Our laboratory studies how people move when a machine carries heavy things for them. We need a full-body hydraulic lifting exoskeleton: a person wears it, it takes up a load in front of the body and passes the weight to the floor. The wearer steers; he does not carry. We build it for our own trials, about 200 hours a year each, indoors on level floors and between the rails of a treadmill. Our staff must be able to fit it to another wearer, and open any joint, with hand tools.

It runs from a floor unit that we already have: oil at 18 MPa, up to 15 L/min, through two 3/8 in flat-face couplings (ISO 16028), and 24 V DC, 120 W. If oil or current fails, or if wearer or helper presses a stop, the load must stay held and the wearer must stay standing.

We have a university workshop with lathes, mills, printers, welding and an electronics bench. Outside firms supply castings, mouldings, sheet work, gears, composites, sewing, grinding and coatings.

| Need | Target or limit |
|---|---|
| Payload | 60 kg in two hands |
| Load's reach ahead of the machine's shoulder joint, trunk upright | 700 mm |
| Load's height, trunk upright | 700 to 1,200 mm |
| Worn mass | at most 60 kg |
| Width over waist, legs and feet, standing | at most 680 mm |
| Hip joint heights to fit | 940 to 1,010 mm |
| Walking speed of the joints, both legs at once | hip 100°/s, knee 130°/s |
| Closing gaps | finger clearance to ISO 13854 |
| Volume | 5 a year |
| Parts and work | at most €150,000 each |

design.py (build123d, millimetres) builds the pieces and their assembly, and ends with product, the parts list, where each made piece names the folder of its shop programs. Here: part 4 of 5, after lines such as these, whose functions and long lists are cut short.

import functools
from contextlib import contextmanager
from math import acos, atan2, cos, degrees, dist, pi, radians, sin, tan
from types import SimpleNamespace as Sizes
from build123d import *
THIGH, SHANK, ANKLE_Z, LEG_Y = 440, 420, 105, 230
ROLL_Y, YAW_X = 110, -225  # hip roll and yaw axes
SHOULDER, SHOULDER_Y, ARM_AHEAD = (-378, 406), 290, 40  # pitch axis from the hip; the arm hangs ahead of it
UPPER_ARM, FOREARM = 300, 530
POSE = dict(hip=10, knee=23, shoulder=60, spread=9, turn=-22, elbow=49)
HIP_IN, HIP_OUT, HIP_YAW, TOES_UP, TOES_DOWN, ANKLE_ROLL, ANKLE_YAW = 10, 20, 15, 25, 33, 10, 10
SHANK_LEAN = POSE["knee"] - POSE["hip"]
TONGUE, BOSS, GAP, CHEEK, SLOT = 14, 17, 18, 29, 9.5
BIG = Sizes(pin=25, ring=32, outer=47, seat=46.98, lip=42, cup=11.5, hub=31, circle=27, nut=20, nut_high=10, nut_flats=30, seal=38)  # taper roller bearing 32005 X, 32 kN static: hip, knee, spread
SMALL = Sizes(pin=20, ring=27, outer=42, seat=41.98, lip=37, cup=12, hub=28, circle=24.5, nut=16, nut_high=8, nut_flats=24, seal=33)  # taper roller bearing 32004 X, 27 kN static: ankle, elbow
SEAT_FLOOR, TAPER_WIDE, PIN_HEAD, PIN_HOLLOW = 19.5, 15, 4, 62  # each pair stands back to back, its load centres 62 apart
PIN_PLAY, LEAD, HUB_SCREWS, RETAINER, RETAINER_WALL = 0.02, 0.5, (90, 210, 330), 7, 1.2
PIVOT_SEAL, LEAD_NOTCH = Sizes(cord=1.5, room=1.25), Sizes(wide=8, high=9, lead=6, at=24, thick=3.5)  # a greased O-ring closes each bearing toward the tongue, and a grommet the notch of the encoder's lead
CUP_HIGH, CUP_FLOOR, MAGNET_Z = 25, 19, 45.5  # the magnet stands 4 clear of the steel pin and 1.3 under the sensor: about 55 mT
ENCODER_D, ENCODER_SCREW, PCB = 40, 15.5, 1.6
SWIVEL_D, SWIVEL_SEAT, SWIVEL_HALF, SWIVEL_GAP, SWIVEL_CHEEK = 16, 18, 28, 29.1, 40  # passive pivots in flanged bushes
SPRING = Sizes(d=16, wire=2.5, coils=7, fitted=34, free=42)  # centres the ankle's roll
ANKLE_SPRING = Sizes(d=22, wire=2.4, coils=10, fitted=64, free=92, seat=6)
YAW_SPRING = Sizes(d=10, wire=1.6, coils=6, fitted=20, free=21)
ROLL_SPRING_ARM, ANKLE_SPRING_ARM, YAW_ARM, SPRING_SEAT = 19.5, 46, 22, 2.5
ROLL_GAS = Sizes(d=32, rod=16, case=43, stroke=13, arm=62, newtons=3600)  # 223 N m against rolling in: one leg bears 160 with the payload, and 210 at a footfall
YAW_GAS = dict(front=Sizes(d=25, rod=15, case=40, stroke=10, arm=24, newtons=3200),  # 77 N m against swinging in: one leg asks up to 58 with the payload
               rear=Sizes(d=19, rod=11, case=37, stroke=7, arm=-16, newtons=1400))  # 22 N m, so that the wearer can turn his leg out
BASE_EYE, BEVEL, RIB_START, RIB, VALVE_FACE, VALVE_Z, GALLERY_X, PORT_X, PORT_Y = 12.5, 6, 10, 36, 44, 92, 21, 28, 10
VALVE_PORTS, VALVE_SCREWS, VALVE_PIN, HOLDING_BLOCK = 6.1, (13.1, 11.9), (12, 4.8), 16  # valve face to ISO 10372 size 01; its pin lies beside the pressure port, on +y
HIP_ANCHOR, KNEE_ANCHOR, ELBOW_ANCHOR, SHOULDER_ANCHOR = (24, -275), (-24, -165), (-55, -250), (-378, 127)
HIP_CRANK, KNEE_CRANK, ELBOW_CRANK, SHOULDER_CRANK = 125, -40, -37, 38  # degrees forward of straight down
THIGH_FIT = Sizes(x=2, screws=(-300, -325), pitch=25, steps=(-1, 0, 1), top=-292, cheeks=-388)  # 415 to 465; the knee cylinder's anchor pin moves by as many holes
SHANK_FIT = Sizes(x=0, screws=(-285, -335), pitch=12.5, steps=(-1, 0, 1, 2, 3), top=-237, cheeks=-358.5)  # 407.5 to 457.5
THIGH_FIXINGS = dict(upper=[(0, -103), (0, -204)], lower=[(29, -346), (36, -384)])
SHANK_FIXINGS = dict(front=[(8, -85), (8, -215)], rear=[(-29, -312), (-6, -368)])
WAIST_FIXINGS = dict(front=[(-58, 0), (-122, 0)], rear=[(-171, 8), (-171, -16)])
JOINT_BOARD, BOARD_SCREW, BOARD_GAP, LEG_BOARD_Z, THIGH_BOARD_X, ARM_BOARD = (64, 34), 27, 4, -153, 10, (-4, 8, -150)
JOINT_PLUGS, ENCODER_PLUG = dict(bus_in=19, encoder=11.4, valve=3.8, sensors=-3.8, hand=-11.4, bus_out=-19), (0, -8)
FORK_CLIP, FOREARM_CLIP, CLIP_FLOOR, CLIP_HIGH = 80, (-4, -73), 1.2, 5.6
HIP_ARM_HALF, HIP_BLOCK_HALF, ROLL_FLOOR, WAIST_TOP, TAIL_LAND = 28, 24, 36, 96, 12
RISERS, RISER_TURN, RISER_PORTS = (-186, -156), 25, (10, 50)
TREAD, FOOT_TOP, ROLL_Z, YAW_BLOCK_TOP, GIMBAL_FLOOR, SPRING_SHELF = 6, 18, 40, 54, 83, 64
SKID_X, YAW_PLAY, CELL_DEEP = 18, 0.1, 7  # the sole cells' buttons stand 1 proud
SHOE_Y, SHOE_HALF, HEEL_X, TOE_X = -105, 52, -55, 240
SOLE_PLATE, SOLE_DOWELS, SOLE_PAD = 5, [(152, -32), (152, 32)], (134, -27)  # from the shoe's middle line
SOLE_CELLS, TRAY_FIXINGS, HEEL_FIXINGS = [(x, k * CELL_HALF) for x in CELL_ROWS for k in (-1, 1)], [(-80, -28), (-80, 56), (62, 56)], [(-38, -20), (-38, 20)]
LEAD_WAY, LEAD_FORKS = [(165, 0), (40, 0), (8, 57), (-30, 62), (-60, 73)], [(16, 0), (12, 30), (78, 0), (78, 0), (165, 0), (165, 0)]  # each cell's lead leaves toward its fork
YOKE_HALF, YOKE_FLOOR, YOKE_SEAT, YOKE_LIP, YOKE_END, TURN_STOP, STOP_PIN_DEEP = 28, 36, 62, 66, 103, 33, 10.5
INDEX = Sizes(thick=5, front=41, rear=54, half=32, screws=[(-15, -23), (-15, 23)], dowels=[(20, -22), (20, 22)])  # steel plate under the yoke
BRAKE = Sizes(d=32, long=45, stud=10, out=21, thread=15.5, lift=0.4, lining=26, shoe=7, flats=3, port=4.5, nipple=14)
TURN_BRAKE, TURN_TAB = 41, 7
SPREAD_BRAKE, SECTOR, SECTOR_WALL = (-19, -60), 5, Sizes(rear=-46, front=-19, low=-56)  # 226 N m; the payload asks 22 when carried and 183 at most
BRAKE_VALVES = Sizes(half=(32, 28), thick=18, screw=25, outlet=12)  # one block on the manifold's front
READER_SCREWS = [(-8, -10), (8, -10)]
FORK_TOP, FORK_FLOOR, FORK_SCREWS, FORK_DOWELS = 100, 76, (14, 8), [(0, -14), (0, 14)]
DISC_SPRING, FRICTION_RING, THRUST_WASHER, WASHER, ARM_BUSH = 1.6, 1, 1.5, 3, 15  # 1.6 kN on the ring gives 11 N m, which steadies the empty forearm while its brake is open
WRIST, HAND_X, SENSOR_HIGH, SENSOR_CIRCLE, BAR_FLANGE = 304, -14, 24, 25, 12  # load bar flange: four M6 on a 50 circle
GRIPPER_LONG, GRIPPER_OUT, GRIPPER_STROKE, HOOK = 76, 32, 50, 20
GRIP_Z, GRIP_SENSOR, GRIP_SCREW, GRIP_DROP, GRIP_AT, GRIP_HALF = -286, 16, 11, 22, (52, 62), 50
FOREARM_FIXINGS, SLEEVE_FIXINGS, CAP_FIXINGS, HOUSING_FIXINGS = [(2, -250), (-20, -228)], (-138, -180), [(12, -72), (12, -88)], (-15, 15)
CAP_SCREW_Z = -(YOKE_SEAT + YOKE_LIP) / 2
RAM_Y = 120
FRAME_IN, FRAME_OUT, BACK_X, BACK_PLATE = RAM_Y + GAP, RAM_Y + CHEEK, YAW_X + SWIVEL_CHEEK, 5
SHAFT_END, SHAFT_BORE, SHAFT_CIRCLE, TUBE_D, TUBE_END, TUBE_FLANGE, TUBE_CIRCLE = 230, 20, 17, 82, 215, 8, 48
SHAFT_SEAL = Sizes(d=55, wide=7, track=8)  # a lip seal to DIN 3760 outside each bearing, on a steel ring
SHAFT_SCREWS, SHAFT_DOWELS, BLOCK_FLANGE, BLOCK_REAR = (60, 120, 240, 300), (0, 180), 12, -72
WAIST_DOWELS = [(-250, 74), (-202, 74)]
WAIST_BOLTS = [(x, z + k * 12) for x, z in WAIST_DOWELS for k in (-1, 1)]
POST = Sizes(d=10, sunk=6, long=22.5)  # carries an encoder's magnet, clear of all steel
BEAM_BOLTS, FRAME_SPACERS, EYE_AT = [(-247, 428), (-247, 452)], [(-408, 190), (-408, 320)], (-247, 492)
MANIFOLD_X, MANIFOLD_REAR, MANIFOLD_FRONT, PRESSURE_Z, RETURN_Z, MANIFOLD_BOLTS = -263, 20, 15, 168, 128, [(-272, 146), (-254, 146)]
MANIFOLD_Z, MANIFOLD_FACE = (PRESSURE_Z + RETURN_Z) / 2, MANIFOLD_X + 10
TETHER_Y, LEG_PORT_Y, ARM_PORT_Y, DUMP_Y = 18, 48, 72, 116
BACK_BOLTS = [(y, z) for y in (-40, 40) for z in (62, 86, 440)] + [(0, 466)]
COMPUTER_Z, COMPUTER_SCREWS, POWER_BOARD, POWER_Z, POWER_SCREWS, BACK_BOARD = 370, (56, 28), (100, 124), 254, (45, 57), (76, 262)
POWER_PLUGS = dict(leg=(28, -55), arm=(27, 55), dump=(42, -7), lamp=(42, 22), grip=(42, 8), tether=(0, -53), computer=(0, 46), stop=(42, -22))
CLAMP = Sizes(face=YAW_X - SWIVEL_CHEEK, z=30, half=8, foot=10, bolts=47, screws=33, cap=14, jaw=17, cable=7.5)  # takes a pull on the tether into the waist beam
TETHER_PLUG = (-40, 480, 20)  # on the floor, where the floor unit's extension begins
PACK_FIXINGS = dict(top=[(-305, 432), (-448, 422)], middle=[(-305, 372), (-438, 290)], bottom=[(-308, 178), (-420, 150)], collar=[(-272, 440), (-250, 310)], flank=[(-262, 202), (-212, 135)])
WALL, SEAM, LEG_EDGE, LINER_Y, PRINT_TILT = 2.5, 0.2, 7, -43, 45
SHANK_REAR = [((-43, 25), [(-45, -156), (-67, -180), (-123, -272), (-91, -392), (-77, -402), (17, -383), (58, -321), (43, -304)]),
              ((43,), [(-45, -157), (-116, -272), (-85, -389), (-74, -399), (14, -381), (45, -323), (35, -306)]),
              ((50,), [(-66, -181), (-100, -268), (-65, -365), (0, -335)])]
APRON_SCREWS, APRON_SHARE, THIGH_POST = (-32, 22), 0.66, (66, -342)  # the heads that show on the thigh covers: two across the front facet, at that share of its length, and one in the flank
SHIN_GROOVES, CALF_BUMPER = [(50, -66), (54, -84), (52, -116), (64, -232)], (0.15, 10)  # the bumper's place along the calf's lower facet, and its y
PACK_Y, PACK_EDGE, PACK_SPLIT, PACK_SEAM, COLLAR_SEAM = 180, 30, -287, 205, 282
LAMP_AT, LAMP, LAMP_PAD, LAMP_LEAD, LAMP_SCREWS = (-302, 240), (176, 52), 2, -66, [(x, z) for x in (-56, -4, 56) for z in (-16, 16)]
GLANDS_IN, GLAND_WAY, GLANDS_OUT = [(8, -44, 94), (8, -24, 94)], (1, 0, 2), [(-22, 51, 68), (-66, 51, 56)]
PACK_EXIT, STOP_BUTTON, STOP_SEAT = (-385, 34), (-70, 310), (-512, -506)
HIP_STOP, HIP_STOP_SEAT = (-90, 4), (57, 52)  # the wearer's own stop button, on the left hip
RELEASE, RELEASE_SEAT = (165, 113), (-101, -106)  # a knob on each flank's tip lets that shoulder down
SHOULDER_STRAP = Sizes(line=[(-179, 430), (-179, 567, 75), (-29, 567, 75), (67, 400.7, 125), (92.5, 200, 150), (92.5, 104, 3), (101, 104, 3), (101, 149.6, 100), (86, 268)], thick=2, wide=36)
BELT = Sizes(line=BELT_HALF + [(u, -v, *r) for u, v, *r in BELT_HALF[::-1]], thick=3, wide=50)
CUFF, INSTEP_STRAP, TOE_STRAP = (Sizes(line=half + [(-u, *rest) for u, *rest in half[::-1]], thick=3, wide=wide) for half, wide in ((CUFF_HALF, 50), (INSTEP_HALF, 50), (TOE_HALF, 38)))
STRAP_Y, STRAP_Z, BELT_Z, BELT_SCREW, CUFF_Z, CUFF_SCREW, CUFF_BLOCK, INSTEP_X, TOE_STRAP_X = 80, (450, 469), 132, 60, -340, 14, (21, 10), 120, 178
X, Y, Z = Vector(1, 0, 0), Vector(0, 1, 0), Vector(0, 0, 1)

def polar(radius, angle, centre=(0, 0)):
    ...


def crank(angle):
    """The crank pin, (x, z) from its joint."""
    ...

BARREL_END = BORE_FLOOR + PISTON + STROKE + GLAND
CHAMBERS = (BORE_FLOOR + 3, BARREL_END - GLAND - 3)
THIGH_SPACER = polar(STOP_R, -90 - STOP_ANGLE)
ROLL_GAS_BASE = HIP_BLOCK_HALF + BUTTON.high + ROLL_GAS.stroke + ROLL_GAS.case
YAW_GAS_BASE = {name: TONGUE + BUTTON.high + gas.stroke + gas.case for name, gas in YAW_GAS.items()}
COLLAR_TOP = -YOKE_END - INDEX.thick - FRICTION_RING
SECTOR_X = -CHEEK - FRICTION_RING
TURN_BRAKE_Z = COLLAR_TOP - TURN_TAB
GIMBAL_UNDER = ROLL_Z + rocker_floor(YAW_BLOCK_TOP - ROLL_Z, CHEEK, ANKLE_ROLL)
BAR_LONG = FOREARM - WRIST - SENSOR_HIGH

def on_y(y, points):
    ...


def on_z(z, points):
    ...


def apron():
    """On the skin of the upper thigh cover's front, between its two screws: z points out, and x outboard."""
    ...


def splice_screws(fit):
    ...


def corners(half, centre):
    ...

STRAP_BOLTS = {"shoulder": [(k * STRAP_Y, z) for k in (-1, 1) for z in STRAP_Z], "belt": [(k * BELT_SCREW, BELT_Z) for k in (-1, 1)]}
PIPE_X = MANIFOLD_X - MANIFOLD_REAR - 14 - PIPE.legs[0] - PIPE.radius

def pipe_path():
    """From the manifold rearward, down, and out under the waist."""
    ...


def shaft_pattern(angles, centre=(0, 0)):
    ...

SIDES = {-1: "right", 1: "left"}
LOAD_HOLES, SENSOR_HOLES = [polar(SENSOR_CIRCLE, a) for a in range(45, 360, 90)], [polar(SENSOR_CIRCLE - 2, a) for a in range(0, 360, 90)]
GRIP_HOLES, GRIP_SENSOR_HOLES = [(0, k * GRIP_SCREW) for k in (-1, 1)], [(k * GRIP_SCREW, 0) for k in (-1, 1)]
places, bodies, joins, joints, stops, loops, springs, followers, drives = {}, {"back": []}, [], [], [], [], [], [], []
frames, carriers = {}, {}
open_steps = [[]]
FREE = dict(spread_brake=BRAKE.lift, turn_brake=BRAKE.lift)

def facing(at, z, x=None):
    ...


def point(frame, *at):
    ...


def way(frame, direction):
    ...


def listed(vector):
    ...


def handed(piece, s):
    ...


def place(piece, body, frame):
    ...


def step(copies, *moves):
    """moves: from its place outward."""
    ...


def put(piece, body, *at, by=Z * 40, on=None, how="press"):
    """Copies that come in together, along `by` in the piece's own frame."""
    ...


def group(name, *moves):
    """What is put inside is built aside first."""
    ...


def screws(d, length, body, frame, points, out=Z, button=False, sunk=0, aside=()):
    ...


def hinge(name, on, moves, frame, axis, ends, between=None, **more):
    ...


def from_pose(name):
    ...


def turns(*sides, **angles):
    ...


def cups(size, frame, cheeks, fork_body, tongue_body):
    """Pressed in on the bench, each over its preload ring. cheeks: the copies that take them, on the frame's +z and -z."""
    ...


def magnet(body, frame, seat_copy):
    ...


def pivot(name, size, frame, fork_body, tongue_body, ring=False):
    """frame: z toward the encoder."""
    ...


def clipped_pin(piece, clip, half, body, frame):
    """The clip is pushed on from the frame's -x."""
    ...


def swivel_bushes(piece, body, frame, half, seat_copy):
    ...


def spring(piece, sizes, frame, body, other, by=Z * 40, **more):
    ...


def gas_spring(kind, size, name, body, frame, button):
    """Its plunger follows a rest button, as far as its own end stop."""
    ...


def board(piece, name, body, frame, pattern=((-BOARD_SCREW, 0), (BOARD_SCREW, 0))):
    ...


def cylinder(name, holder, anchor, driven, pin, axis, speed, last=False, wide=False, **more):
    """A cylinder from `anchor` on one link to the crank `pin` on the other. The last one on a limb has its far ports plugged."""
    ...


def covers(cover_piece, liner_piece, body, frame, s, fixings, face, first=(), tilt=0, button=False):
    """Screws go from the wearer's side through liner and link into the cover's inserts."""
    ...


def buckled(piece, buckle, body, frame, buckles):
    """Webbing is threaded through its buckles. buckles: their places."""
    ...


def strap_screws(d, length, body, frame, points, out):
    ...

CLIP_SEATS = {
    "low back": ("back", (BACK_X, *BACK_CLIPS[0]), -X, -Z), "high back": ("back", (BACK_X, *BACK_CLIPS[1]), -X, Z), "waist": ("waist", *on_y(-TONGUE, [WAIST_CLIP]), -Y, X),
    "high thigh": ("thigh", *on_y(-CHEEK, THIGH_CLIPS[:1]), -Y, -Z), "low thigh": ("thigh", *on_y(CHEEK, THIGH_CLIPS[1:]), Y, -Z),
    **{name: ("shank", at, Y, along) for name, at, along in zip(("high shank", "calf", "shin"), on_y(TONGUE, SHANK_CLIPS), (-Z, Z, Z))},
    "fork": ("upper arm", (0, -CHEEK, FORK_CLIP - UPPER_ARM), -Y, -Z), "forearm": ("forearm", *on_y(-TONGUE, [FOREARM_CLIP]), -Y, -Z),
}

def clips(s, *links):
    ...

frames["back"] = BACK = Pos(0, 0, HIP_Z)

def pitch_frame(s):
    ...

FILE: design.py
def shoulder_drive(s):
    """Side plate, bearing tube, shaft, crank and cylinder, built aside."""
    side, out, pitch = SIDES[s], Y * s, pitch_frame(s)
    body, axis = side + " shoulder", BACK * facing((SHOULDER[0], s * FRAME_IN, SHOULDER[1]), Y * s, X)
    put("Side plate", "back", BACK * Pos(0, (s - 1) * (FRAME_IN + FRAME_OUT) / 2, 0))
    tube_copy = put("Bearing tube", "back", axis)
    screws(6, 16, "back", axis, on_z(FRAME_OUT - FRAME_IN + TUBE_FLANGE, [polar(TUBE_CIRCLE, a) for a in range(30, 360, 60)]))
    for end in (axis * Pos(0, 0, TUBE_END - FRAME_IN), axis * Rot(180, 0, 0)):
        floor = end * Pos(0, 0, -SHAFT_SEAL.track - TAPER_WIDE)
        put("Outer ring 50", "back", floor, on=tube_copy)
        put("Inner ring 50", body, floor)
        put("Preload ring 50", body, floor * Pos(0, 0, TAPER_WIDE))
        put("Shaft seal", "back", end * Pos(0, 0, -SHAFT_SEAL.wide - LEAD), on=tube_copy)
    shaft = put("Shoulder shaft", body, pitch * facing(out * GAP, out, X), by=Z * 100)
    put("Dowel 8x24", body, *[pitch * facing(at, -out) for at in on_y(s * (GAP + 12), shaft_pattern(SHAFT_DOWELS))], on=shaft)
    put("Dowel 8x24", body, *[pitch * facing(at, out) for at in on_y(s * (SHAFT_END - RAM_Y - 12), shaft_pattern(SHAFT_DOWELS))], on=shaft)
    lever = put("Shoulder crank " + side, body, pitch, by=-out * 30)
    screws(8, 35, body, pitch, on_y(s * (9 - TONGUE), shaft_pattern(SHAFT_SCREWS)), -out, sunk=12)
    magnet(body, pitch * facing(out * (POST.sunk - TONGUE), -out), lever)
    put("Spacer", "back", *[BACK * facing(at, -out) for at in on_y(s * RAM_Y, FRAME_SPACERS)])
    screws(8, 25, "back", BACK, on_y(s * FRAME_OUT, FRAME_SPACERS), out)
    put("Inner plate", "back", BACK * Pos(0, s * (RAM_Y - (GAP + CHEEK) / 2), 0), by=-out * 30)
    screws(8, 25, "back", BACK, on_y(s * (RAM_Y - CHEEK), FRAME_SPACERS), -out)
    sensor, fixings = BACK * facing((SHOULDER[0], s * (RAM_Y - CHEEK - BOARD_GAP), SHOULDER[1]), -out, X * s), [(k * ENCODER_SCREW, 0) for k in (-1, 1)]
    frames[body + " encoder"], carriers[body + " encoder"] = sensor, "back"
    put("Board spacer", "back", *[sensor * Pos(*at, -BOARD_GAP) for at in fixings], by=Z * 10)
    put("Encoder board", "back", sensor, by=Z * 15)
    screws(2.5, 10, "back", sensor, on_z(PCB, fixings))
    hinge(body, "back", body, pitch, -Y, from_pose("shoulder"))
    cylinder(body, "back", point(BACK, *on_y(s * RAM_Y, [SHOULDER_ANCHOR])[0]), body, point(pitch, *on_y(0, [crank(SHOULDER_CRANK)])[0]), pitch.position, 60, after=turns(side, **FREE, spread=16, arm_turn=-POSE["turn"]))


def back_frame():
    beam = put("Waist beam", "back", BACK)
    for s in SIDES:
        out = Y * s
        put("Dowel 8x16", "back", *[BACK * facing(at, out) for at in on_y(s * (FRAME_IN - 8), WAIST_DOWELS)], on=beam)
        with group(SIDES[s] + " shoulder drive", out * 80):
            shoulder_drive(s)
        screws(8, 25, "back", BACK, on_y(s * FRAME_OUT, WAIST_BOLTS), out)
        if s < 0:
            with group("manifold", Y * 40):
                put("Manifold", "back", BACK)
                frames["brake valves"], carriers["brake valves"] = BACK * facing((MANIFOLD_FACE, 0, MANIFOLD_Z), X, Y), "back"
                put("Brake valves", "back", frames["brake valves"])
                screws(6, 30, "back", frames["brake valves"], [(k * BRAKE_VALVES.screw, 0, BRAKE_VALVES.thick) for k in SIDES])
                for k in SIDES:
                    put("Gallery plug", "back", BACK * facing((MANIFOLD_X, k * DUMP_Y, RETURN_Z - 15), -Z))
                    put("Manifold plug", "back", BACK * facing((MANIFOLD_X, k * FRAME_IN, RETURN_Z), Y * k))
                    put("Hose end", "back", *[BACK * facing((MANIFOLD_X - MANIFOLD_REAR, k * y, z), -X) for y in (LEG_PORT_Y, ARM_PORT_Y) for z in (PRESSURE_Z, RETURN_Z)])
            put("Shoulder beam", "back", BACK, by=Y * 40)
        screws(8, 25, "back", BACK, on_y(s * FRAME_OUT, BEAM_BOLTS), out)
        screws(6, 20, "back", BACK, on_y(s * FRAME_OUT, MANIFOLD_BOLTS), out)
        put("Dump valve", "back", BACK * facing((MANIFOLD_X, s * FRAME_IN, PRESSURE_Z), out), by=Z * 60)
    put("Lifting eye", "back", BACK * Pos(EYE_AT[0], 0, EYE_AT[1]))
    with group("electronics", X * 60):
        put("Back plate", "back", BACK)
        board("Power board", "power", "back", BACK * facing((BACK_X, 0, POWER_Z), -X, -Y), corners(POWER_SCREWS, (0, 0)))
        for s, side in SIDES.items():
            board("Joint board", side + " shoulder", "back", BACK * facing((BACK_X, s * BACK_BOARD[0], BACK_BOARD[1]), -X, Z))
            clips(s, "back")
        frame = BACK * facing((BACK_X, 0, COMPUTER_Z), -X, -Y)
        put("Computer", "back", frame)
        screws(3, 6, "back", frame, on_z(2, corners(COMPUTER_SCREWS, (0, 0))))
    screws(6, 16, "back", BACK, [(BACK_X + BACK_PLATE, y, z) for y, z in BACK_BOLTS], X, button=True)
    put("Tether bracket", "back", BACK, by=-X * 40)
    screws(6, 20, "back", BACK, [(CLAMP.face - CLAMP.foot, k * CLAMP.bolts, CLAMP.z) for k in SIDES], -X)
    _, end, heading = pipe_path()
    for k, z in ((-1, PRESSURE_Z), (1, RETURN_Z)):
        port = BACK * Pos(MANIFOLD_X - MANIFOLD_REAR, k * TETHER_Y, z)
        union = put("Pipe union", "back", port * Rot(0, -90, 0))
        pipe = put("Tether pipe", "back", port * Pos(-14, 0, 0), by=-X * 30, on=union, how="crimp")  # a cutting ring at each end
        joins.append([pipe, "Tether cap-1", "clamp"])
        carriers[f"tether {k}"], frames[f"tether {k}"] = "back", port * Pos(-14, 0, 0) * facing(end, heading)
        put("Tether coupling", "back", frames[f"tether {k}"], on=pipe, how="crimp")
    put("Tether cap", "back", BACK, by=-X * 40)
    screws(6, 25, "back", BACK, [(PIPE_X - CLAMP.cap, k * CLAMP.screws, CLAMP.z) for k in SIDES], -X)


def foot(s, floor, body):
    side = SIDES[s]
    plate = put("Foot plate " + side, body, floor)
    for piece, sizes, x in (("Instep strap", INSTEP_STRAP, INSTEP_X), ("Toe strap", TOE_STRAP, TOE_STRAP_X)):
        middle = floor * Pos(x, s * SHOE_Y, 0)
        with group(f"{side} {piece}", -Z * 4, X * 190):
            joins.append([buckled(piece, f"Snap buckle {sizes.wide}", body, middle * facing((0, 0, 0), X, Y), [middle * facing((0, 0, sizes.line[2][1]), Z, Y)]), plate, "glue"])
    put("Tread", body, floor if s > 0 else floor * Pos(0, 0, TREAD) * Rot(180, 0, 0), by=Z * -s * 20, on=plate, how="glue")
    put("Swivel bush", body, floor * Pos(0, 0, FOOT_TOP), on=plate)
    shoe = floor * Pos(0, s * SHOE_Y, FOOT_TOP)
    put("Sole load cell", body, *[shoe * Pos(x, y, -CELL_DEEP) for x, y in SOLE_CELLS], on=plate, how="glue")
    put("Dowel 6x14", body, *[shoe * Pos(x, y, -9) for x, y in SOLE_DOWELS], on=plate)
    pad = put("Sole pad", body, shoe * Pos(SOLE_PAD[0], s * SOLE_PAD[1], TREAD + 3 - FOOT_TOP), on=plate, how="glue")
    sole = put("Sole plate", body, shoe * Pos(0, 0, 1), by=[Z * 10, X * 240], on=pad, how="glue")
    put("Insole", body, shoe * Pos(0, 0, 1 + SOLE_PLATE), by=[Z * 10, X * 240], on=sole, how="glue")
    put("Heel cup", body, shoe)
    screws(4, 10, body, shoe, on_z(3, HEEL_FIXINGS), button=True)
    put("Heel tray " + side, body, floor)
    screws(4, 10, body, floor, [(x, s * y, FOOT_TOP + 3) for x, y in TRAY_FIXINGS], button=True)
    spring("Yaw spring", YAW_SPRING, floor * facing((-YAW_SPRING.fitted / 2, s * YAW_ARM, FOOT_TOP + 0.5), X, Z), body, side + " yaw block", by=X * 20, window=True)
    return plate


def leg(s):
    side, out = SIDES[s], Y * s
    block_body, waist, thigh, shank, gimbal, yaw, sole = (f"{side} {n}" for n in ("hip block", "waist", "thigh", "shank", "gimbal", "yaw block", "foot"))
    frames[block_body] = roll = BACK * Pos(YAW_X, s * ROLL_Y, 0) * Rot(0, 0, 90 - 90 * s)
    frames[waist] = hip = BACK * Pos(0, s * LEG_Y, 0)
    frames[thigh] = upper = hip * Rot(0, -POSE["hip"], 0)
    frames[shank] = lower = upper * Pos(0, 0, -THIGH) * Rot(0, POSE["knee"], 0)
    frames[gimbal] = ankle = lower * Pos(0, 0, -SHANK) * Rot(0, -SHANK_LEAN, 0)
    frames[sole] = floor = ankle * Pos(0, 0, -ANKLE_Z)
    stride = turns(side, hip=35, knee=50)  # the foot is off the floor
    straddle = stride | turns(SIDES[-s], hip_roll=HIP_OUT - 2)  # and the other leg is out of the way

    roll_button = place("Rest button", block_body, roll * Pos(0, -ROLL_GAS.arm, HIP_BLOCK_HALF))
    yaw_buttons = [place("Rest button", waist, hip * facing((YAW_X + gas.arm, -s * TONGUE, 0), -out)) for gas in YAW_GAS.values()]
    _, plunger = gas_spring("Roll", ROLL_GAS, side + " roll plunger", "back", roll * facing((0, -ROLL_GAS.arm, ROLL_GAS_BASE), -Z), roll_button)
    screws(6, 20, "back", roll, [(0, -ROLL_GAS.arm, WAIST_TOP)])
    with group(block_body, -Z * 70):
        block_copy = put(handed("Hip block", s), block_body, BACK * Pos(YAW_X, s * ROLL_Y, 0))
        hinge(side + " hip roll", "back", block_body, roll, X, (-HIP_IN, HIP_OUT), [block_copy, "Waist beam-1"], holds_by=[plunger, roll_button], after=straddle)
        swivel_bushes("Swivel bush", block_body, roll * Rot(0, 90, 0), SWIVEL_HALF, block_copy)
        step([roll_button], Z * 15)
        joins.append([roll_button, block_copy, "press"])
        for (name, gas), button in zip(YAW_GAS.items(), yaw_buttons):
            case, _ = gas_spring(name.title() + " yaw", gas, f"{side} {name} plunger", block_body, hip * facing((YAW_X + gas.arm, -s * YAW_GAS_BASE[name], 0), out), button)
            joins.append([case, block_copy, "glue"])
    clipped_pin("Swivel pin", "Clip 12", SWIVEL_CHEEK, "back", BACK * facing((YAW_X, s * ROLL_Y, 0), X, Z))
    with group(waist, out * 50):
        arm_copy = put("Hip arm", waist, hip)
        swivel_bushes("Swivel bush", waist, hip * Pos(YAW_X, 0, 0), HIP_ARM_HALF, arm_copy)
        step(yaw_buttons, -out * 15)
        joins.extend([button, arm_copy, "press"] for button in yaw_buttons)
    clipped_pin("Swivel pin", "Clip 12", SWIVEL_CHEEK, block_body, hip * Pos(YAW_X, 0, 0))
    hinge(side + " hip yaw", block_body, waist, hip * Pos(YAW_X, 0, 0), Z * s, (-HIP_YAW, HIP_YAW), [arm_copy, block_copy], after=straddle)
    for k, x in enumerate(RISERS):
        frames[f"{side} riser {k}"] = hip * Pos(x, 0, HIP_ARM_HALF) * Rot(0, 0, s * RISER_TURN)
        carriers[f"{side} riser {k}"] = waist
        put("Hose riser", waist, frames[f"{side} riser {k}"])

    hip_pivot, knee_pivot, ankle_pivot = upper * facing((0, 0, 0), out, X * -s), upper * facing((0, 0, -THIGH), out, X * s), ankle * facing((0, 0, 0), out, X * -s)
    with group(thigh, way(upper, -Z * 80)):
        inner_piece, outer_piece = ("Mirrored thigh plate", "Thigh plate")[::s]
        inner = put(inner_piece, thigh, upper)
        between = upper * facing(*on_y(0, [THIGH_SPACER]), out)
        put("Stop bumper", thigh, between * Pos(0, 0, -17.5), by=Z * 45, on=put("Thigh spacer", thigh, between))
        with group(side + " knee fork", out * 30):
            knee_fork = put("Knee fork", thigh, upper)
            cups(BIG, knee_pivot, (knee_fork, knee_fork), thigh, shank)
        outer = put(outer_piece, thigh, upper, by=out * 30)
        for k in (-1, 1):
            screws(8, 25, thigh, upper, on_y(k * CHEEK, [THIGH_SPACER]), Y * k)
            put("Countersunk screw M8x20", thigh, *[upper * facing(at, Y * k) for at in on_y(k * (CHEEK - 0.04), splice_screws(THIGH_FIT))])
        cups(BIG, hip_pivot, (outer, inner), thigh, waist)
    pivot(side + " hip", BIG, hip_pivot, thigh, waist)
    hinge(side + " hip", waist, thigh, hip, -Y, from_pose("hip"))
    with group(shank, way(lower, -Z * 80)):
        shank_copy = put("Ankle link", shank, lower)
        put("Shank link", shank, lower, by=Y * 30)
        put("Countersunk screw M8x25", shank, *[lower * facing(at, Y) for at in on_y(TONGUE - 0.04, splice_screws(SHANK_FIT))])
    pivot(side + " knee", BIG, knee_pivot, thigh, shank)
    hinge(side + " knee", thigh, shank, lower, Y, from_pose("knee"))
    board("Joint board", side + " ankle", shank, lower * facing((0, s * TONGUE, LEG_BOARD_Z), out, Z))
    cylinder(side + " hip", thigh, point(upper, *on_y(0, [HIP_ANCHOR])[0]), waist, point(hip, *on_y(0, [crank(HIP_CRANK)])[0]), hip.position, 120)
    cylinder(side + " knee", thigh, point(upper, *on_y(0, [KNEE_ANCHOR])[0]), shank, point(lower, *on_y(0, [crank(KNEE_CRANK)])[0]), lower.position, 150, last=True)
    for k, name in ((s, " hip"), (-s, " knee")):
        board("Joint board", side + name, thigh, upper * facing((THIGH_BOARD_X, k * CHEEK, LEG_BOARD_Z), Y * k, Z))
    clips(s, "waist", "thigh", "shank")

    with group(gimbal, -Z * 50):
        gimbal_copy = put("Ankle gimbal", gimbal, ankle)
        cups(SMALL, ankle_pivot, (gimbal_copy, gimbal_copy), gimbal, shank)
        for k in (-1, 1):
            spring("Centring spring", SPRING, floor * facing((0, k * ROLL_SPRING_ARM, GIMBAL_UNDER + SPRING_SEAT), -Z), gimbal, yaw)
        with group(yaw, -Z * 50):
            yaw_copy = put("Yaw block", yaw, floor * Rot(0, 0, 90 - 90 * s))
            swivel_bushes("Swivel bush", yaw, floor * facing((0, 0, ROLL_Z), X), SWIVEL_HALF, yaw_copy)
            dowel = put("Dowel 6x14", yaw, floor * facing((0, -s * YAW_ARM, FOOT_TOP + 8), -Z), on=yaw_copy)
        clipped_pin("Swivel pin", "Clip 12", SWIVEL_CHEEK, gimbal, floor * facing((0, 0, ROLL_Z), X, Z))
        for k in (-1, 1):
            spring("Ankle spring", ANKLE_SPRING, floor * Pos(k * ANKLE_SPRING_ARM, 0, SPRING_SHELF - ANKLE_SPRING.seat), gimbal, shank)
    pivot(side + " ankle", SMALL, ankle_pivot, gimbal, shank, ring=True)
    with group(sole, -Z * 110):
        plate = foot(s, floor, sole)
    for piece in ("End washer", "Countersunk screw M6x16"):
        put(piece, yaw, floor * facing((0, 0, TREAD - YAW_PLAY - 4), -Z))
    hinge(side + " ankle", shank, gimbal, ankle, -Y, (-TOES_DOWN, TOES_UP), [gimbal_copy, shank_copy], after=stride)
    hinge(side + " ankle roll", gimbal, yaw, floor * Pos(0, 0, ROLL_Z), X * s, (-ANKLE_ROLL, ANKLE_ROLL), [yaw_copy, gimbal_copy], after=stride)
    hinge(side + " ankle yaw", yaw, sole, floor, Z * s, (-ANKLE_YAW, ANKLE_YAW), [plate, dowel], after=stride)


def leg_covers(s):
    side = SIDES[s]
    waist, thigh, shank = (f"{side} {n}" for n in ("waist", "thigh", "shank"))
    covers("Waist tail " + side, None, waist, frames[waist], s, WAIST_FIXINGS["rear"], TONGUE)
    covers("Waist cover " + side, "Waist liner " + side, waist, frames[waist], s, WAIST_FIXINGS["front"], TONGUE, [Z * 90], button=s > 0)
    covers("Upper thigh cover " + side, "Upper thigh liner " + side, thigh, frames[thigh], s, THIGH_FIXINGS["upper"], CHEEK, [Y * s * 6, X * 70])
    covers("Lower thigh cover " + side, "Lower thigh liner " + side, thigh, frames[thigh], s, THIGH_FIXINGS["lower"], TONGUE, tilt=PRINT_TILT)
    put("Cover screw", thigh, *[frames[thigh] * facing(apron().origin + Y * s * y, apron().z_dir) for y in APRON_SCREWS])
    put("Cover screw", thigh, frames[thigh] * facing(*on_y(s * (5 - LINER_Y), [THIGH_POST]), Y * s))
    front = covers("Front shank cover " + side, "Front shank liner " + side, shank, frames[shank], s, SHANK_FIXINGS["front"], TONGUE)
    rear = covers("Rear shank cover " + side, "Rear shank liner " + side, shank, frames[shank], s, SHANK_FIXINGS["rear"], TONGUE)
    high, low = (Vector(at) for at in on_y(s * CALF_BUMPER[1], SHANK_REAR[0][1][2:4]))
    normal = Y.cross(low - high).normalized()
    put("Calf bumper", shank, frames[shank] * facing(high + (low - high) * CALF_BUMPER[0] + normal * LEG_EDGE, normal), on=rear, how="glue")
    put("Knee guard", shank, frames[shank], by=X * 60, on=front, how="glue")
    put("Knee cap " + side, shank, frames[shank], by=Y * s * 30, on=front, how="glue")
    cuff, face = frames[thigh] * Pos(0, 0, CUFF_Z) * Rot(0, 0, 90 - 90 * s), LINER_Y - LEG_EDGE
    put("Cuff block", thigh, cuff, by=-Y * 30)
    with group(side + " cuff", Y * -s * 10):
        buckled("Thigh cuff", f"Snap buckle {CUFF.wide}", thigh, cuff, [cuff * facing((0, CUFF.line[2][1], 0), -Y, X)])
    strap_screws(5, 35, thigh, cuff, [(k * CUFF_SCREW, face, 0) for k in (-1, 1)], -Y)


def hand(s, body, fore):
    """The load bar hangs on one force sensor and the wearer's grip on another."""
    side, out = SIDES[s], Y * s
    wrist = fore * facing((HAND_X, 0, -WRIST), -Z, X)
    put("Load sensor", body, wrist)
    screws(6, 25, body, wrist, on_z(SENSOR_HIGH - 8, SENSOR_HOLES))
    bar = fore * Pos(HAND_X, 0, -WRIST - SENSOR_HIGH) * Rot(0, 0, 90 - 90 * s)
    put("Load bar", body, bar, by=-Z * 20)
    frames[side + " gripper"] = gripper = wrist * Pos(0, 0, SENSOR_HIGH + BAR_FLANGE)
    carriers[side + " gripper"] = body
    unit = [place("Gripper cylinder", body, gripper), place("Gripper rod", side + " jaw", gripper)]
    step(unit, way(fore, X * 70))
    screws(6, 35, body, gripper, on_z(12, LOAD_HOLES), sunk=GRIPPER_LONG - 12, aside=[X * 70])
    put("Jaw pad", side + " jaw", gripper * Pos(0, 0, GRIPPER_LONG + GRIPPER_OUT), by=[Z * 14, X * 50])
    put("Jaw pad", body, bar * Pos(0, 0, HOOK - BAR_LONG), by=[Z * 14, X * 50])
    joints.append({"name": side + " gripper", "type": "slide", "on": body, "moves": side + " jaw", "at": listed(gripper.position), "axis": listed(way(gripper, Z)), "range": [-GRIPPER_STROKE / 2, GRIPPER_STROKE / 2]})
    drives.append({"joint": side + " gripper", "by": unit, "rated": 1400, "peak": 1570, "speed": 50, "brake": True})
    sensor = fore * facing((HAND_X, -s * CHEEK, GRIP_Z), -out, X)
    put("Grip sensor", body, sensor)
    screws(4, 16, body, sensor, on_z(GRIP_SENSOR - 6, GRIP_SENSOR_HOLES))
    put("Forearm cover " + side, body, fore, by=X * 110)
    screws(4, 12, body, fore, on_y(s * (CHEEK + 4), FOREARM_FIXINGS), out)
    grip = fore * Pos(HAND_X - GRIP_DROP, -s * (CHEEK + GRIP_SENSOR), GRIP_Z) * Rot(0, 0, 90 + 90 * s)
    put("Grip frame", body, grip, by=Y * 20)
    screws(4, 16, body, sensor, on_z(GRIP_SENSOR + 8, GRIP_HOLES))
    handle = grip * facing((0, GRIP_AT[0], -GRIP_AT[1]), X * -s, -Z)
    with group(side + " grip", way(grip, Y * 40)):
        put("Grip sleeve", body, handle * Pos(0, 0, 1 - GRIP_HALF), by=Z * 105, on=put("Grip bar", body, handle))
    for k in (-1, 1):
        screws(6, 20, body, handle, [(0, 0, k * (GRIP_HALF + 8))], Z * k, button=True)


def brake(name, body, frame, case_moves):
    """frame: on the case's face, z along the stud. The oil lifts either the case or the stud; the other is fast to the body."""
    unit = [place("Brake cylinder", name if case_moves else body, frame), place("Brake stud", body if case_moves else name, frame)]
    step(unit, way(frame, -Z * 30))
    joints.append({"name": name, "type": "slide", "on": body, "moves": name, "at": listed(frame.position), "axis": listed(way(frame, -Z if case_moves else Z)), "range": [0, BRAKE.lift]})
    drives.append({"joint": name, "by": unit, "rated": 7200, "peak": 8000, "speed": 4})
    return unit[0]

def arm(s):
    side, out = SIDES[s], Y * s
    shoulder, yoke, upper, fore = (f"{side} {n}" for n in ("shoulder", "yoke", "upper arm", "forearm"))
    frames[shoulder] = top = pitch_frame(s) * Pos(ARM_AHEAD, s * (SHOULDER_Y - RAM_Y), 0)
    frames[yoke] = spread = top * Rot(s * POSE["spread"], 0, 0)
    frames[upper] = turn = spread * Rot(0, 0, s * POSE["turn"])
    elbow = turn * Pos(0, 0, -UPPER_ARM)
    frames[fore] = lower = elbow * Rot(0, -POSE["elbow"], 0)
    spread_pivot, elbow_pivot = spread * facing((0, 0, 0), X, Y), elbow * facing((0, 0, 0), -out, X * s)
    frames[side + " spread brake"] = grip = spread * facing((SECTOR_X - SECTOR - FRICTION_RING, s * SPREAD_BRAKE[0], SPREAD_BRAKE[1]), X, -Z)
    put("Shoulder drum", "back", BACK * facing((SHOULDER[0], s * (PACK_Y + 3), SHOULDER[1]), out, X), by=Z * 70, on=f"Bearing tube-{(s + 3) // 2}", how="glue")
    block_copy = put(handed("Shoulder block", s), shoulder, top, by=out * 30)
    screws(8, 25, shoulder, top, on_y(s * (SHAFT_END - SHOULDER_Y + BLOCK_FLANGE), shaft_pattern(SHAFT_SCREWS, (-ARM_AHEAD, 0))), out)
    with group(upper, way(spread, out * 90)):
        yoke_copy = put("Shoulder yoke", yoke, spread * Rot(0, 0, -90))
        cups(BIG, spread_pivot, (yoke_copy, yoke_copy), yoke, shoulder)
        for z in (-YOKE_LIP - 0.5 - ARM_BUSH, -YOKE_END):
            put("Arm bush", yoke, spread * Pos(0, 0, z), by=-Z * 45, on=yoke_copy)
        plate, collar = spread * Pos(0, 0, -YOKE_END - INDEX.thick), turn * Pos(0, 0, COLLAR_TOP)
        put("Dowel 6x14", yoke, *[plate * Pos(x, y, 0.5) for x, y in INDEX.dowels], by=-Z * 20, on=yoke_copy)
        index = put("Index plate", yoke, plate, by=-Z * 20)
        put("Countersunk screw M5x16", yoke, *[plate * facing(at, -Z) for at in on_z(0.25, INDEX.screws)])
        put("Turn scale", yoke, plate, by=X * 20, on=index, how="glue")
        with group(upper + " shaft", way(turn, -Z * 80)):
            shaft = put("Upper arm shaft", upper, turn)
            dowel = put("Dowel 8x16", upper, collar * Pos(TURN_STOP, 0, -STOP_PIN_DEEP), on=shaft)
            ring = put("Friction ring", upper, collar, by=Z * 90, on=shaft, how="glue")
            put("Brake lining", upper, collar * Pos(-TURN_BRAKE, 0, 0), by=Z * 10, on=shaft, how="glue")
            put("Dowel 6x14", upper, *[elbow * facing(at, -Z) for at in on_z(FORK_TOP + 7, FORK_DOWELS)], on=shaft)
        washer = turn * Pos(0, 0, THRUST_WASHER - YOKE_SEAT)
        put("Thrust washer", upper, turn * Pos(0, 0, -YOKE_SEAT), by=Z * 100)
        put("Washer M16", upper, washer, by=Z * 100)
        put("Disc spring", upper, washer * Pos(0, 0, WASHER), by=Z * 100)
        put("Self-locking nut", upper, washer * Pos(0, 0, WASHER + DISC_SPRING), by=Z * 100)
        clamp, shoe = turn * Pos(-TURN_BRAKE, 0, TURN_BRAKE_Z), turn * Pos(-TURN_BRAKE, 0, -YOKE_END)
        with group(side + " brake shoe", way(turn, -X * 40)):
            put("Brake lining", side + " turn brake", shoe, by=-Z * 10, on=put("Brake shoe", side + " turn brake", shoe * Pos(0, 0, FRICTION_RING)), how="glue")
        joins.append([brake(side + " turn brake", upper, clamp, False), shaft, "glue"])
        reader = collar * Pos(INDEX.front, 0, 0)
        put("Turn reader", upper, reader, by=X * 20)
        screws(3, 10, upper, reader, [(4, y, z) for y, z in READER_SCREWS], X)
        put("Brake lining", yoke, grip * Pos(0, 0, FRICTION_RING + SECTOR), by=-Z * 10, on=yoke_copy, how="glue")
    pivot(side + " spread", BIG, spread_pivot, yoke, shoulder)
    with group(side + " spread brake", way(grip, -Z * 40)):
        lining = put("Brake lining", side + " spread brake", grip, by=Z * 30, on=brake(side + " spread brake", yoke, grip, True), how="glue")
    # The wearer sets spread and turn by the grip while the hand is empty; the brakes shut as it takes a load.
    hinge(side + " spread", shoulder, yoke, top, X * s, from_pose("spread"), [yoke_copy, block_copy], holds_by=[lining, block_copy], after=turns(side, **FREE, arm_turn=-POSE["turn"]))
    hinge(side + " arm turn", yoke, upper, spread * Pos(0, 0, -YOKE_END), Z * s, from_pose("turn"), [dowel, index], holds_by=[ring, index], after=turns(side, turn_brake=BRAKE.lift))
    put("Upper arm sleeve", upper, turn, by=-Z * 100)
    for k in (-1, 1):
        screws(4, 10, upper, turn, [(0, k * 24, z) for z in SLEEVE_FIXINGS], Y * k, sunk=22)
    with group(side + " elbow fork", way(elbow, -Z * 20)):
        fork = put("Elbow fork", upper, elbow)
        cups(SMALL, elbow_pivot, (fork, fork), upper, fore)
        clips(s, "upper arm")
    screws(6, 35, upper, elbow, on_z(FORK_FLOOR, corners(FORK_SCREWS, (0, 0))), -Z)
    with group(fore, way(lower, -Z * 60)):
        put("Forearm link", fore, lower)
        clips(s, "forearm")
        board("Joint board", side + " elbow", fore, lower * facing((ARM_BOARD[0], -s * ARM_BOARD[1], ARM_BOARD[2]), -out, Z))
    pivot(side + " elbow", SMALL, elbow_pivot, upper, fore)
    hinge(side + " elbow", upper, fore, elbow, -Y, from_pose("elbow"))
    cylinder(side + " elbow", fore, point(lower, *on_y(0, [ELBOW_ANCHOR])[0]), upper, point(elbow, *on_y(0, [crank(ELBOW_CRANK)])[0]), elbow.position, 60, wide=True, after=turns(side, shoulder=0, **FREE, spread=0, arm_turn=-POSE["turn"]))
    hand(s, fore, lower)
    put("Shoulder cap " + side, yoke, spread, by=[out * 20, X * 120])
    screws(4, 10, yoke, spread, on_y(s * (YOKE_HALF + 4), CAP_FIXINGS), out)
    screws(4, 10, yoke, spread, [(CHEEK + 4, 0, CAP_SCREW_Z)], X, sunk=38)
    housing = put("Shoulder housing " + side, shoulder, top, by=-X * 130)
    screws(4, 12, shoulder, top, [(BLOCK_REAR - 4, s * (SHAFT_END - SHOULDER_Y + BLOCK_FLANGE / 2), z) for z in HOUSING_FIXINGS], -X)
    for mouths, heading in ((GLANDS_IN, Vector(GLAND_WAY)), (GLANDS_OUT, out)):
        put("Hose gland", shoulder, *[top * facing((x, s * y, z), heading) for x, y, z in mouths], on=housing)


def pack_covers():
    for s, side in SIDES.items():
        for name, fixings in PACK_FIXINGS.items():
            if (name, side) == ("middle", "right"):
                with group("stop button", Y * s * 260):
                    put("Pack middle right", "back", BACK)
                    put("Stop button", "back", BACK * facing((STOP_SEAT[0], *STOP_BUTTON), -X))
                    put("Button nut", "back", BACK * facing((STOP_SEAT[1], *STOP_BUTTON), X, Y), by=[Z * 40, X * 100])
            elif name == "flank":
                with group(side + " flank", Y * s * 260):
                    put("Pack flank " + side, "back", BACK)
                    put("Release knob", "back", BACK * facing((RELEASE_SEAT[0], s * RELEASE[0], RELEASE[1]), X))
                    put("Knob nut", "back", BACK * facing((RELEASE_SEAT[1], s * RELEASE[0], RELEASE[1]), -X, Y * -s), by=[Z * 25, X * 50])
            else:
                put(f"Pack {name} {side}", "back", BACK, by=Y * s * 260)
            screws(4, 12, "back", BACK, on_y(s * (FRAME_OUT + 4), fixings), Y * s)
        lamp = BACK * facing((LAMP_AT[0], s * (PACK_Y + LAMP_PAD + 1), LAMP_AT[1]), -Y, X)
        plate = put("Lamp plate", "back", lamp, by=Z * -s * 20)
        put("Lamp screw", "back", *[lamp * facing((x, y, -s), Z * -s) for x, y in LAMP_SCREWS])
        put("Lamp", "back", lamp * facing((0, 0, -s), Z * -s, X), on=plate, how="glue")


def harness():
    face = BACK_X + BACK_PLATE
    for pad in ("Back pad", "Lumbar pad"):
        put(pad, "back", BACK * Pos(face, 0, 0), by=X * 40, on="Back plate-1", how="glue")
    chest = [Vector(x, z) for x, z, _ in SHOULDER_STRAP.line[2:5]]
    adjusters = [facing(high + (low - high) * share, Z.cross(low - high), low - high) for high, low, share in ((*chest[:2], 0.5), (*chest[1:], 0.45), (*chest[1:], 0.82))]
    with group("harness", X * 40):
        for s, side in SIDES.items():
            frame = BACK * facing((0, s * STRAP_Y, 0), -Y, X)
            with group(side + " shoulder strap", X * 40):
                put("Shoulder pad", "back", frame, by=-Y * 60, on=buckled("Shoulder strap", "Frame buckle", "back", frame, [frame * at for at in adjusters]), how="glue")
        frame = BACK * Pos(0, 0, BELT_Z)
        buckled("Belt", f"Snap buckle {BELT.wide}", "back", frame, [frame * facing((BELT.line[2][0], 0, 0), X, Y)])
    strap_screws(5, 8, "back", BACK, [(face, y, z) for y, z in sum(STRAP_BOLTS.values(), [])], X)


def assemble():
    back_frame()
    for s in SIDES:
        leg(s)
    pack_covers()
    for s in SIDES:
        leg_covers(s)
        arm(s)
    harness()
    frames["tether plug"], carriers["tether plug"] = facing(TETHER_PLUG, (1, 0.3, 0), (-0.3, 1, 0)), "back"
    put("Tether plug", "back", frames["tether plug"], by=Y * 50)
    for line in ("pressure", "return"):
        body, at, heading = stations(1, *SINGLE_RUNS["tether " + line][1:])[3]
        open_steps[-1].append({"put": [place("Hose tie", body, facing(at, heading))], "in_place": "tied"})


# ---- hoses and cables. An end is (link, point, the way out); between the ends, a name chooses the link for the points after it
HOSE, LOOM, BUNDLE, CORD, WIRE = (8, "black rubber"), (5, "black rubber"), (4, "black rubber"), (2.5, "black rubber"), (2, "#c9c9c4 plastic")
TETHER_HOSE, TETHER_CABLE, PILOT, BOWDEN = (17, "black rubber"), (7.8, "#c9c9c4 plastic"), (5, "black rubber"), (4, "black plastic")
HOSE_END, FORK = 28, (60, 22, 50)


def port(barrel, k, top):
    return barrel + " barrel", (PORT_X, k * PORT_Y, BARREL_END + HOSE_END if top else RIB_START - HOSE_END), Z if top else -Z


def outlet(y, z):
    return "back", (MANIFOLD_X - MANIFOLD_REAR - HOSE_END, y, z), -X


def brake_outlet(k):
    return "brake valves", (BRAKE_VALVES.half[0] + 10, k * BRAKE_VALVES.outlet, BRAKE_VALVES.thick / 2), X


def riser_end(k, inlet):
    return f"riser {k}", (-42, 0, RISER_PORTS[1]) if inlet else (16, 0, RISER_PORTS[0]), -X if inlet else X


def sleeve_end(k, inlet, outside):
    """The shoulder housing's hose sleeves."""
    at, heading = (Vector(GLANDS_IN[k]), Vector(GLAND_WAY).normalized()) if inlet else (Vector(GLANDS_OUT[k]), Y)
    return "shoulder", tuple(at + heading * (30 if outside else -10)), heading if outside else -heading


def plug(joint, name, heading):
    return joint + " board", (JOINT_PLUGS[name], 0, PCB + 4), heading


def socket(name, pin=0, s=1):
    """A plug on the power board, or one pin of a two-pin plug at 2 pitch."""
    return "power board", (-s * POWER_PLUGS[name][0], POWER_PLUGS[name][1] + pin, PCB + 6), Z


def lamp_terminal(k):
    return "back", (LAMP_AT[0] - 60, PACK_Y + LAMP_PAD + 3, LAMP_AT[1] + 2.5 * k), -X


def clip(name):
    link, at, out, along = CLIP_SEATS[name]
    return link, tuple(Vector(at) + out * CLIP_HIGH), along


def through_cup(joint):
    """An encoder's lead, from its plug out through the cup's grommet."""
    low = LEAD_NOTCH.lead - CUP_FLOOR
    return encoder(joint), (0, -14, -7.6), (joint + " encoder", (0, -LEAD_NOTCH.at, low), -Y), (0, -32, low)


def sole_cell(k):
    """A cell's lead leaves along its way, and follows the others out under the heel tray."""
    cell, joint = (Vector(x, SHOE_Y + y, FOOT_TOP - 3) for x, y in (SOLE_CELLS[k], LEAD_FORKS[k]))
    heading = (joint - cell).normalized()
    onward = [(joint.X - 8, 0), (joint.X - 16, 0), (54, 0), (46, 0), (32, 12)] if cell.X > joint.X else [(20, 20)] * (cell.Y < SHOE_Y)
    return ("foot", tuple(cell + heading * 13), heading), tuple(joint - heading * 8), *[(x, SHOE_Y + y, cell.Z) for x, y in (*onward, (15, 44), (0, 58), (-28, 62))]


def encoder(joint):
    return joint + " encoder", (*ENCODER_PLUG, -3), -Z


def fork(barrel, k, onward):
    """Where a cylinder's four leads come together."""
    return barrel + " barrel", (FORK[0], k * FORK[1], FORK[2]), Vector(-1, k, 0) * (1 if onward else -1)


SINGLE_RUNS = {
    "tether pressure": (TETHER_HOSE, ("tether -1", (0, 0, 74), Z), "back", (-544, -18, -126), (-562, -16, -205), (-520, -10, -300), (-400, 5, -440), (-245, 70, -640), (-260, 260, -860), (-170, 405, -925), ("tether plug", (-28, 0, 0), -Z)),
    "tether return": (TETHER_HOSE, ("tether 1", (0, 0, 74), Z), "back", (-513, 18, -161), (-501, 22, -236), (-446, 28, -325), (-362, 42, -440), (-245, 105, -630), (-290, 290, -860), (-190, 460, -925), ("tether plug", (28, 0, 0), -Z)),
    "tether cable": (TETHER_CABLE, ("back", (PIPE_X, 0, CLAMP.z - CLAMP.half), -Z), (-372, 0, -19), (-428, 0, -54), (-530, 0, -125), (-549, 3, -210), (-507, 9, -304), (-392, 22, -440), (-245, 88, -636), (-275, 275, -860), (-180, 432, -925), ("tether plug", (0, 0, 0), -Z)),
    "supply": (TETHER_CABLE, socket("tether"), "back", (-270, 0, 200), (-332, 0, 170), ("back", (PIPE_X, 0, CLAMP.z + CLAMP.half), Z)),
    "stop button": (BUNDLE, ("back", (-476, *STOP_BUTTON), X), (-340, -45, 275), socket("stop", s=-1)),
    "hip stop button": (BUNDLE, ("waist", *on_y(HIP_STOP_SEAT[0] - 36, [HIP_STOP]), -Y), (-92, -12, 5), (-110, -29, 16), (-139, -30, 30), (-180, -28, 42), "back", (-228, 191, 58), (-281, 161, 68), (-286, 119, 91), (-255, 94, 104), (-231, 79, 117), (-216, 60, 140), (-222, 48, 205), socket("stop")),
    "computer": (BUNDLE, ("back", (BACK_X - 26, 0, COMPUTER_Z - 36), -Z), (-212, 0, 312), socket("computer")),
}
ARM_HOSES = {
    "pressure over the shoulder": (HOSE, port("shoulder", 1, True), "back", (-316, 100, 358), (-318, 42, 440), (-375, 24, 520), (-425, 44, 590), (-465, 110, 645), (-490, 200, 625), (-478, 240, 565), sleeve_end(0, True, True)),
    "pressure in the housing": (HOSE, sleeve_end(0, True, False), (-7, -40, 68), (-31, -19, 54), (-60, 14, 55), sleeve_end(1, False, False)),
    "pressure along the arm": (HOSE, sleeve_end(1, False, True), (-73, 140, 34), (-93, 141, -52), "upper arm", (-95, 64, -170), "forearm", (-84, 0, 14), port("elbow", 1, True)),
    "return over the shoulder": (HOSE, port("shoulder", -1, True), "back", (-298, 94, 361), (-310, 58, 440), (-372, 42, 524), (-415, 60, 598), (-458, 125, 660), (-488, 220, 636), (-478, 260, 567), sleeve_end(1, True, True)),
    "return in the housing": (HOSE, sleeve_end(1, True, False), (-11, -11, 64), (-21, 15, 62), sleeve_end(0, False, False)),
    "return along the arm": (HOSE, sleeve_end(0, False, True), (-19, 140, 44), (-14, 139, -40), "upper arm", (-20, 86, -150), (-38, 54, -254), "forearm", (-70, 25, 5), port("elbow", -1, True)),
}
DOWN_THE_ARM = [(-213, 98, 288), clip("high back"), (-222, 111, 378), (-267, 143, 389), (-300, 160, 400), (-327, 181, 407), (-329, 209, 404), "shoulder", (-9, -64, -56), "yoke", (-30, -51, -90), "upper arm", (-70, -45, -118), (-63, -46, -156), (-20, -46, -170), (-4, -46, -187), clip("fork"), (0, -70, -281), (10, -70, -306), "forearm", (-4, -60, -26), clip("forearm")]
OVER_THE_ELBOW = [clip("fork"), (4, -58, -268), (2, -61, -300), "forearm", (1, -55, -34), clip("forearm"), (-24, -22, -122)]
UP_THE_FOREARM = [(-36, -33, -250), (-33, -31, -215), (-26, -24, -178)]
FROM_THE_GRIP = [(-76, -52, -328), (-58, -36, -292), *UP_THE_FOREARM]
GRIP_LEAD = "forearm", (HAND_X - GRIP_DROP - 44, 15 - CHEEK - GRIP_SENSOR - GRIP_AT[0], GRIP_Z - GRIP_AT[1]), Y
PAIRED_RUNS = {
    "waist pressure": (HOSE, outlet(LEG_PORT_Y, PRESSURE_Z), (-390, 48, 155), (-437, 85, 109), (-420, 140, 92), (-350, 170, 88), (-280, 188, 80), riser_end(0, True)),
    "waist return": (HOSE, outlet(LEG_PORT_Y, RETURN_Z), (-375, 48, 115), (-413, 85, 83), (-395, 135, 77), (-335, 159, 76), (-262, 180, 76), riser_end(1, True)),
    "hip pressure": (HOSE, riser_end(0, False), "waist", (-138, 19, 38), (-70, 20, 38), (-19, 11, 39), (16, 10, 59), (62, 9, 67), (93, 9, 25), (89, 10, -35), port("hip", 1, True)),
    "hip return": (HOSE, riser_end(1, False), "waist", (-110, 11, 38), (-70, 5, 37), (-19, 2, 39), (16, -2, 58), (62, -5, 67), (93, -8, 25), (89, -10, -35), port("hip", -1, True)),
    "knee pressure": (HOSE, port("hip", 1, False), "thigh", (47, 19, -320), (26, 36, -324), (1, 46, -300), (-19, 37, -226), (-14, 39, -161), (-22, 40, -123), (-46, 20, -120), port("knee", 1, False)),
    "knee return": (HOSE, port("hip", -1, False), "thigh", (45, -20, -320), (20, -38, -319), (-3, -42, -292), (-19, -39, -218), (-14, -39, -161), (-22, -39, -123), (-44, -22, -117), port("knee", -1, False)),
    "shoulder pressure": (HOSE, outlet(ARM_PORT_Y, PRESSURE_Z), (-366, 71, 148), (-396, 68, 100), (-388, 95, 68), (-362, 124, 82), port("shoulder", 1, False)),
    "shoulder return": (HOSE, outlet(ARM_PORT_Y, RETURN_Z), (-338, 62, 110), (-346, 62, 76), (-349, 88, 62), (-351, 108, 82), port("shoulder", -1, False)),
    "gripper pressure": (HOSE, port("elbow", 1, False), "forearm", (-84, -16, -325), (-52, -29, -368), ("gripper", (12, 30, 34), -X)),
    "gripper return": (HOSE, port("elbow", -1, False), "forearm", (-84, 16, -325), (-52, 29, -368), ("gripper", (12, -30, 34), -X)),
    "leg loom": (LOOM, socket("leg"), "back", (-218, 43, 201), (-216, 65, 193), (-199, 75, 175), clip("low back"), (-206, 77, 124), (-231, 84, 117), (-257, 98, 103), (-290, 122, 91), (-285, 165, 68), (-228, 197, 58), "waist", (-180, -22, 42), (-139, -24, 32), clip("waist"), (-5, -17, 46), (14, -12, 58), (58, -15, 62), (83, -16, 20), (71, -22, -21), "thigh", (38, -37, -41), clip("high thigh"), (30, -38, -108), (31, -40, -126), plug("knee", "bus_in", -Y)),
    "thigh loom": (LOOM, plug("knee", "bus_out", -Y), "thigh", (35, -39, -160), (38, -36, -120), (24, -13, -80), (23, -1, -75), (33, 21, -78), (40, 36, -106), (30, 39, -129), plug("hip", "bus_in", Y)),
    "knee loom": (LOOM, plug("hip", "bus_out", Y), "thigh", (33, 39, -190), (13, 34, -238), (-20, 36, -275), clip("low thigh"), (-43, 32, -393), (-76, 36, -420), "shank", (-71, 36, -31), (-32, 31, -47), clip("high shank"), (-17, 26, -124), (-13, 25, -129), plug("ankle", "bus_in", -Y)),
    "shoulder loom": (LOOM, socket("arm"), "back", (-225, 52, 288), plug("shoulder", "bus_in", Z)),
    "arm loom": (LOOM, plug("shoulder", "bus_out", Z), "back", (-218, 86, 262), *DOWN_THE_ARM, (-21, -22, -112), (-19, -23, -119), plug("elbow", "bus_in", Y)),
    "dump valve": (CORD, ("back", (MANIFOLD_X - 18, FRAME_IN + 20, PRESSURE_Z), -X), (-295, 158, 182), (-291, 157, 220), (-286, 143, 231), (-272, 110, 231), (-230, 58, 244), socket("dump")),
    "lamp plus": (WIRE, lamp_terminal(-1), (-369, 173, 239), (-363, 166, 239), (-300, 157, 231), (-280, 143, 229), (-242, 70, 266), socket("lamp", -1)),
    "lamp minus": (WIRE, lamp_terminal(1), (-369, 173, 241), (-363, 166, 241), (-300, 157, 235), (-280, 143, 233), (-242, 70, 270), socket("lamp", 1)),
    "hip encoder": (WIRE, *through_cup("hip"), "thigh", (12, 33, -74), (22, 38, -128), plug("hip", "encoder", Y)),
    "knee encoder": (WIRE, *through_cup("knee"), "thigh", (30, 44, -376), (48, 0, -365), (44, -33, -334), (46, -36, -270), (24, -38, -162), plug("knee", "encoder", -Y)),
    "ankle encoder": (WIRE, *through_cup("ankle"), "gimbal", (20, 35, -38), (36, 35, -12), (28, 32, 28), "shank", (18, 22, -340), (23, 20, -247), clip("shin"), (21, 23, -160), plug("ankle", "encoder", Y)),
    "shoulder encoder": (WIRE, encoder("shoulder"), (0, -16, -10), (0, -25, -2), "back", (-364, 66, 376), (-290, 66, 325), (-225, 72, 276), plug("shoulder", "encoder", Z)),
    "spread encoder": (WIRE, *through_cup("spread"), "yoke", (38, -14, -55), (25, -37, -75), (4, -48, -100), "upper arm", (-3, -48, -150), (2, -41, -196), *OVER_THE_ELBOW, plug("elbow", "encoder", Y)),
    "elbow encoder": (WIRE, *through_cup("elbow"), "forearm", (-45, -34, -12), (-32, -31, -44), (-10, -25, -53), clip("forearm"), (-24, -22, -122), plug("elbow", "encoder", Y)),
    **{f"sole cell {k}": (CORD, *sole_cell(k), (-47, -37, 16), (-62, -31, 25), (-67, -28, 60), (-52, -26, 125), "shank", (-52, -12, -340), (-62, 4, -296), (-36, 18, -250), clip("calf"), (-19, 23, -174), plug("ankle", "sensors", -Y)) for k in range(len(SOLE_CELLS))},
    "load sensor": (CORD, ("forearm", (HAND_X - 30, 0, -WRIST - SENSOR_HIGH / 2), -X), (-57, -13, -310), (-48, -33, -282), *UP_THE_FOREARM, plug("elbow", "sensors", Y)),
    "grip sensor": (CORD, ("forearm", (HAND_X - 17, -CHEEK - GRIP_SENSOR / 2, GRIP_Z), -X), (-43, -35, -275), *UP_THE_FOREARM, plug("elbow", "sensors", Y)),
    "grip switch": (CORD, socket("grip"), "back", (-222, 64, 266), *DOWN_THE_ARM, (-24, -24, -116), *FROM_THE_GRIP[::-1], GRIP_LEAD),
    "grip buttons": (CORD, GRIP_LEAD, *FROM_THE_GRIP, plug("elbow", "hand", Y)),
    "spread brake": (PILOT, brake_outlet(1), "back", (-244, 96, 165), (-243, 126, 215), (-243, 128, 335), (-268, 143, 396), (-300, 160, 407), (-327, 181, 413), (-329, 209, 410), "shoulder", (-22, -65, -59), (-47, -59, -66), (-70, -60, -50), (-84, -45, -29), (-87, -29, -27),
                     ("spread brake", (-BRAKE.nipple, 0, -BRAKE.long - BRAKE.port), -X)),
    "turn brake": (PILOT, brake_outlet(-1), "back", (-240, 96, 146), (-237, 127, 205), (-237, 128, 328), (-267, 143, 382), (-300, 160, 393), (-327, 181, 400), (-330, 211, 397), "shoulder", (-21, -64, -64), "yoke", (-38, -55, -94), "upper arm", (-74, -46, -126), (-88, -24, -156),
                   ("upper arm", (-TURN_BRAKE - BRAKE.nipple, 0, TURN_BRAKE_Z - BRAKE.long - BRAKE.port), -X)),
    "brake valves": (CORD, ("brake valves", (10, 16, BRAKE_VALVES.thick + 22), Z), "back", (-200, 20, 171), (-222, 52, 186), (-222, 70, 236), plug("shoulder", "hand", Z)),
    "shoulder release": (BOWDEN, ("shoulder barrel", (VALVE_FACE + HOLDING_BLOCK / 2, 0, VALVE_Z - 54), -Z), "back", (-318, 128, 112), (-296, 154, 100), (-262, 160, 126), (-212, 164, 152), (-164, 165, 136), ("back", (RELEASE_SEAT[0] - 22, *RELEASE), -X)),
    "turn encoder": (WIRE, ("upper arm", (INDEX.front + 2, 0, COLLAR_TOP - 14), -Z), (38, -4, -150), (30, -10, -188), (30, -23, -203), (19, -35, -205), (5, -35, -207), *OVER_THE_ELBOW, plug("elbow", "encoder", Y)),
    "gripper valve": (CORD, ("gripper", (38, 0, 6), -Z), "forearm", (20, -14, -324), (0, -33, -316), (-34, -35, -312), (-46, -34, -285), *UP_THE_FOREARM, plug("elbow", "hand", Y)),
}
# The barrels are not handed, so on the right each pair of hoses changes places after the manifold: the pressure reaches every barrel on its +y.
RIGHT_RUNS = {
    "waist pressure": (HOSE, outlet(LEG_PORT_Y, PRESSURE_Z), (-390, 48, 155), (-437, 85, 109), (-420, 134, 95), (-345, 156, 90), (-262, 180, 78), riser_end(1, True)),
    "waist return": (HOSE, outlet(LEG_PORT_Y, RETURN_Z), (-375, 48, 115), (-413, 85, 83), (-398, 140, 77), (-345, 168, 77), (-280, 188, 78), riser_end(0, True)),
    "shoulder pressure": (HOSE, outlet(ARM_PORT_Y, PRESSURE_Z), (-366, 71, 148), (-390, 65, 100), (-375, 84, 74), (-358, 103, 82), port("shoulder", -1, False)),
    "shoulder return": (HOSE, outlet(ARM_PORT_Y, RETURN_Z), (-338, 65, 110), (-343, 69, 68), (-345, 101, 51), (-352, 130, 76), port("shoulder", 1, False)),
}
CYLINDER_TRUNKS = {
    "hip": (BUNDLE, fork("hip", 1, True), "thigh", (62, 35, -215), (34, 38, -174), plug("hip", "valve", Y)),
    "knee": (BUNDLE, fork("knee", -1, True), "thigh", (-65, -36, -190), (-51, -35, -162), (-49, -35, -157), plug("knee", "valve", Y)),
    "shoulder": (BUNDLE, fork("shoulder", -1, True), "back", (-322, 83, 190), (-290, 76, 232), (-235, 76, 258), plug("shoulder", "valve", Z)),
    "elbow": (BUNDLE, fork("elbow", 1, True), "forearm", (-87, -28, -186), (-40, -24, -154), plug("elbow", "valve", Y)),
}
CYLINDER_LEADS = {
    "servo valve": (WIRE, ("hip barrel", (VALVE_FACE + HOLDING_BLOCK + 8, 0, VALVE_Z - 20), -Z), (68, 7, 56), fork("hip", 1, False)),
    "holding valve": (WIRE, ("hip barrel", (VALVE_FACE + HOLDING_BLOCK / 2 + 10, 0, FORK[2]), X), (69, 8, 50), fork("hip", 1, False)),
    "piston side pressure": (WIRE, ("hip barrel", (RIB + 15, 0, CHAMBERS[0]), X), (67, 3, 31), (68, 12, 46), fork("hip", 1, False)),
    "rod side pressure": (WIRE, ("hip barrel", (RIB + 15, 0, CHAMBERS[1]), X), (67, 10, 122), (67, 22, 100), (71, 17, 69), (68, 16, 54), fork("hip", 1, False)),
}
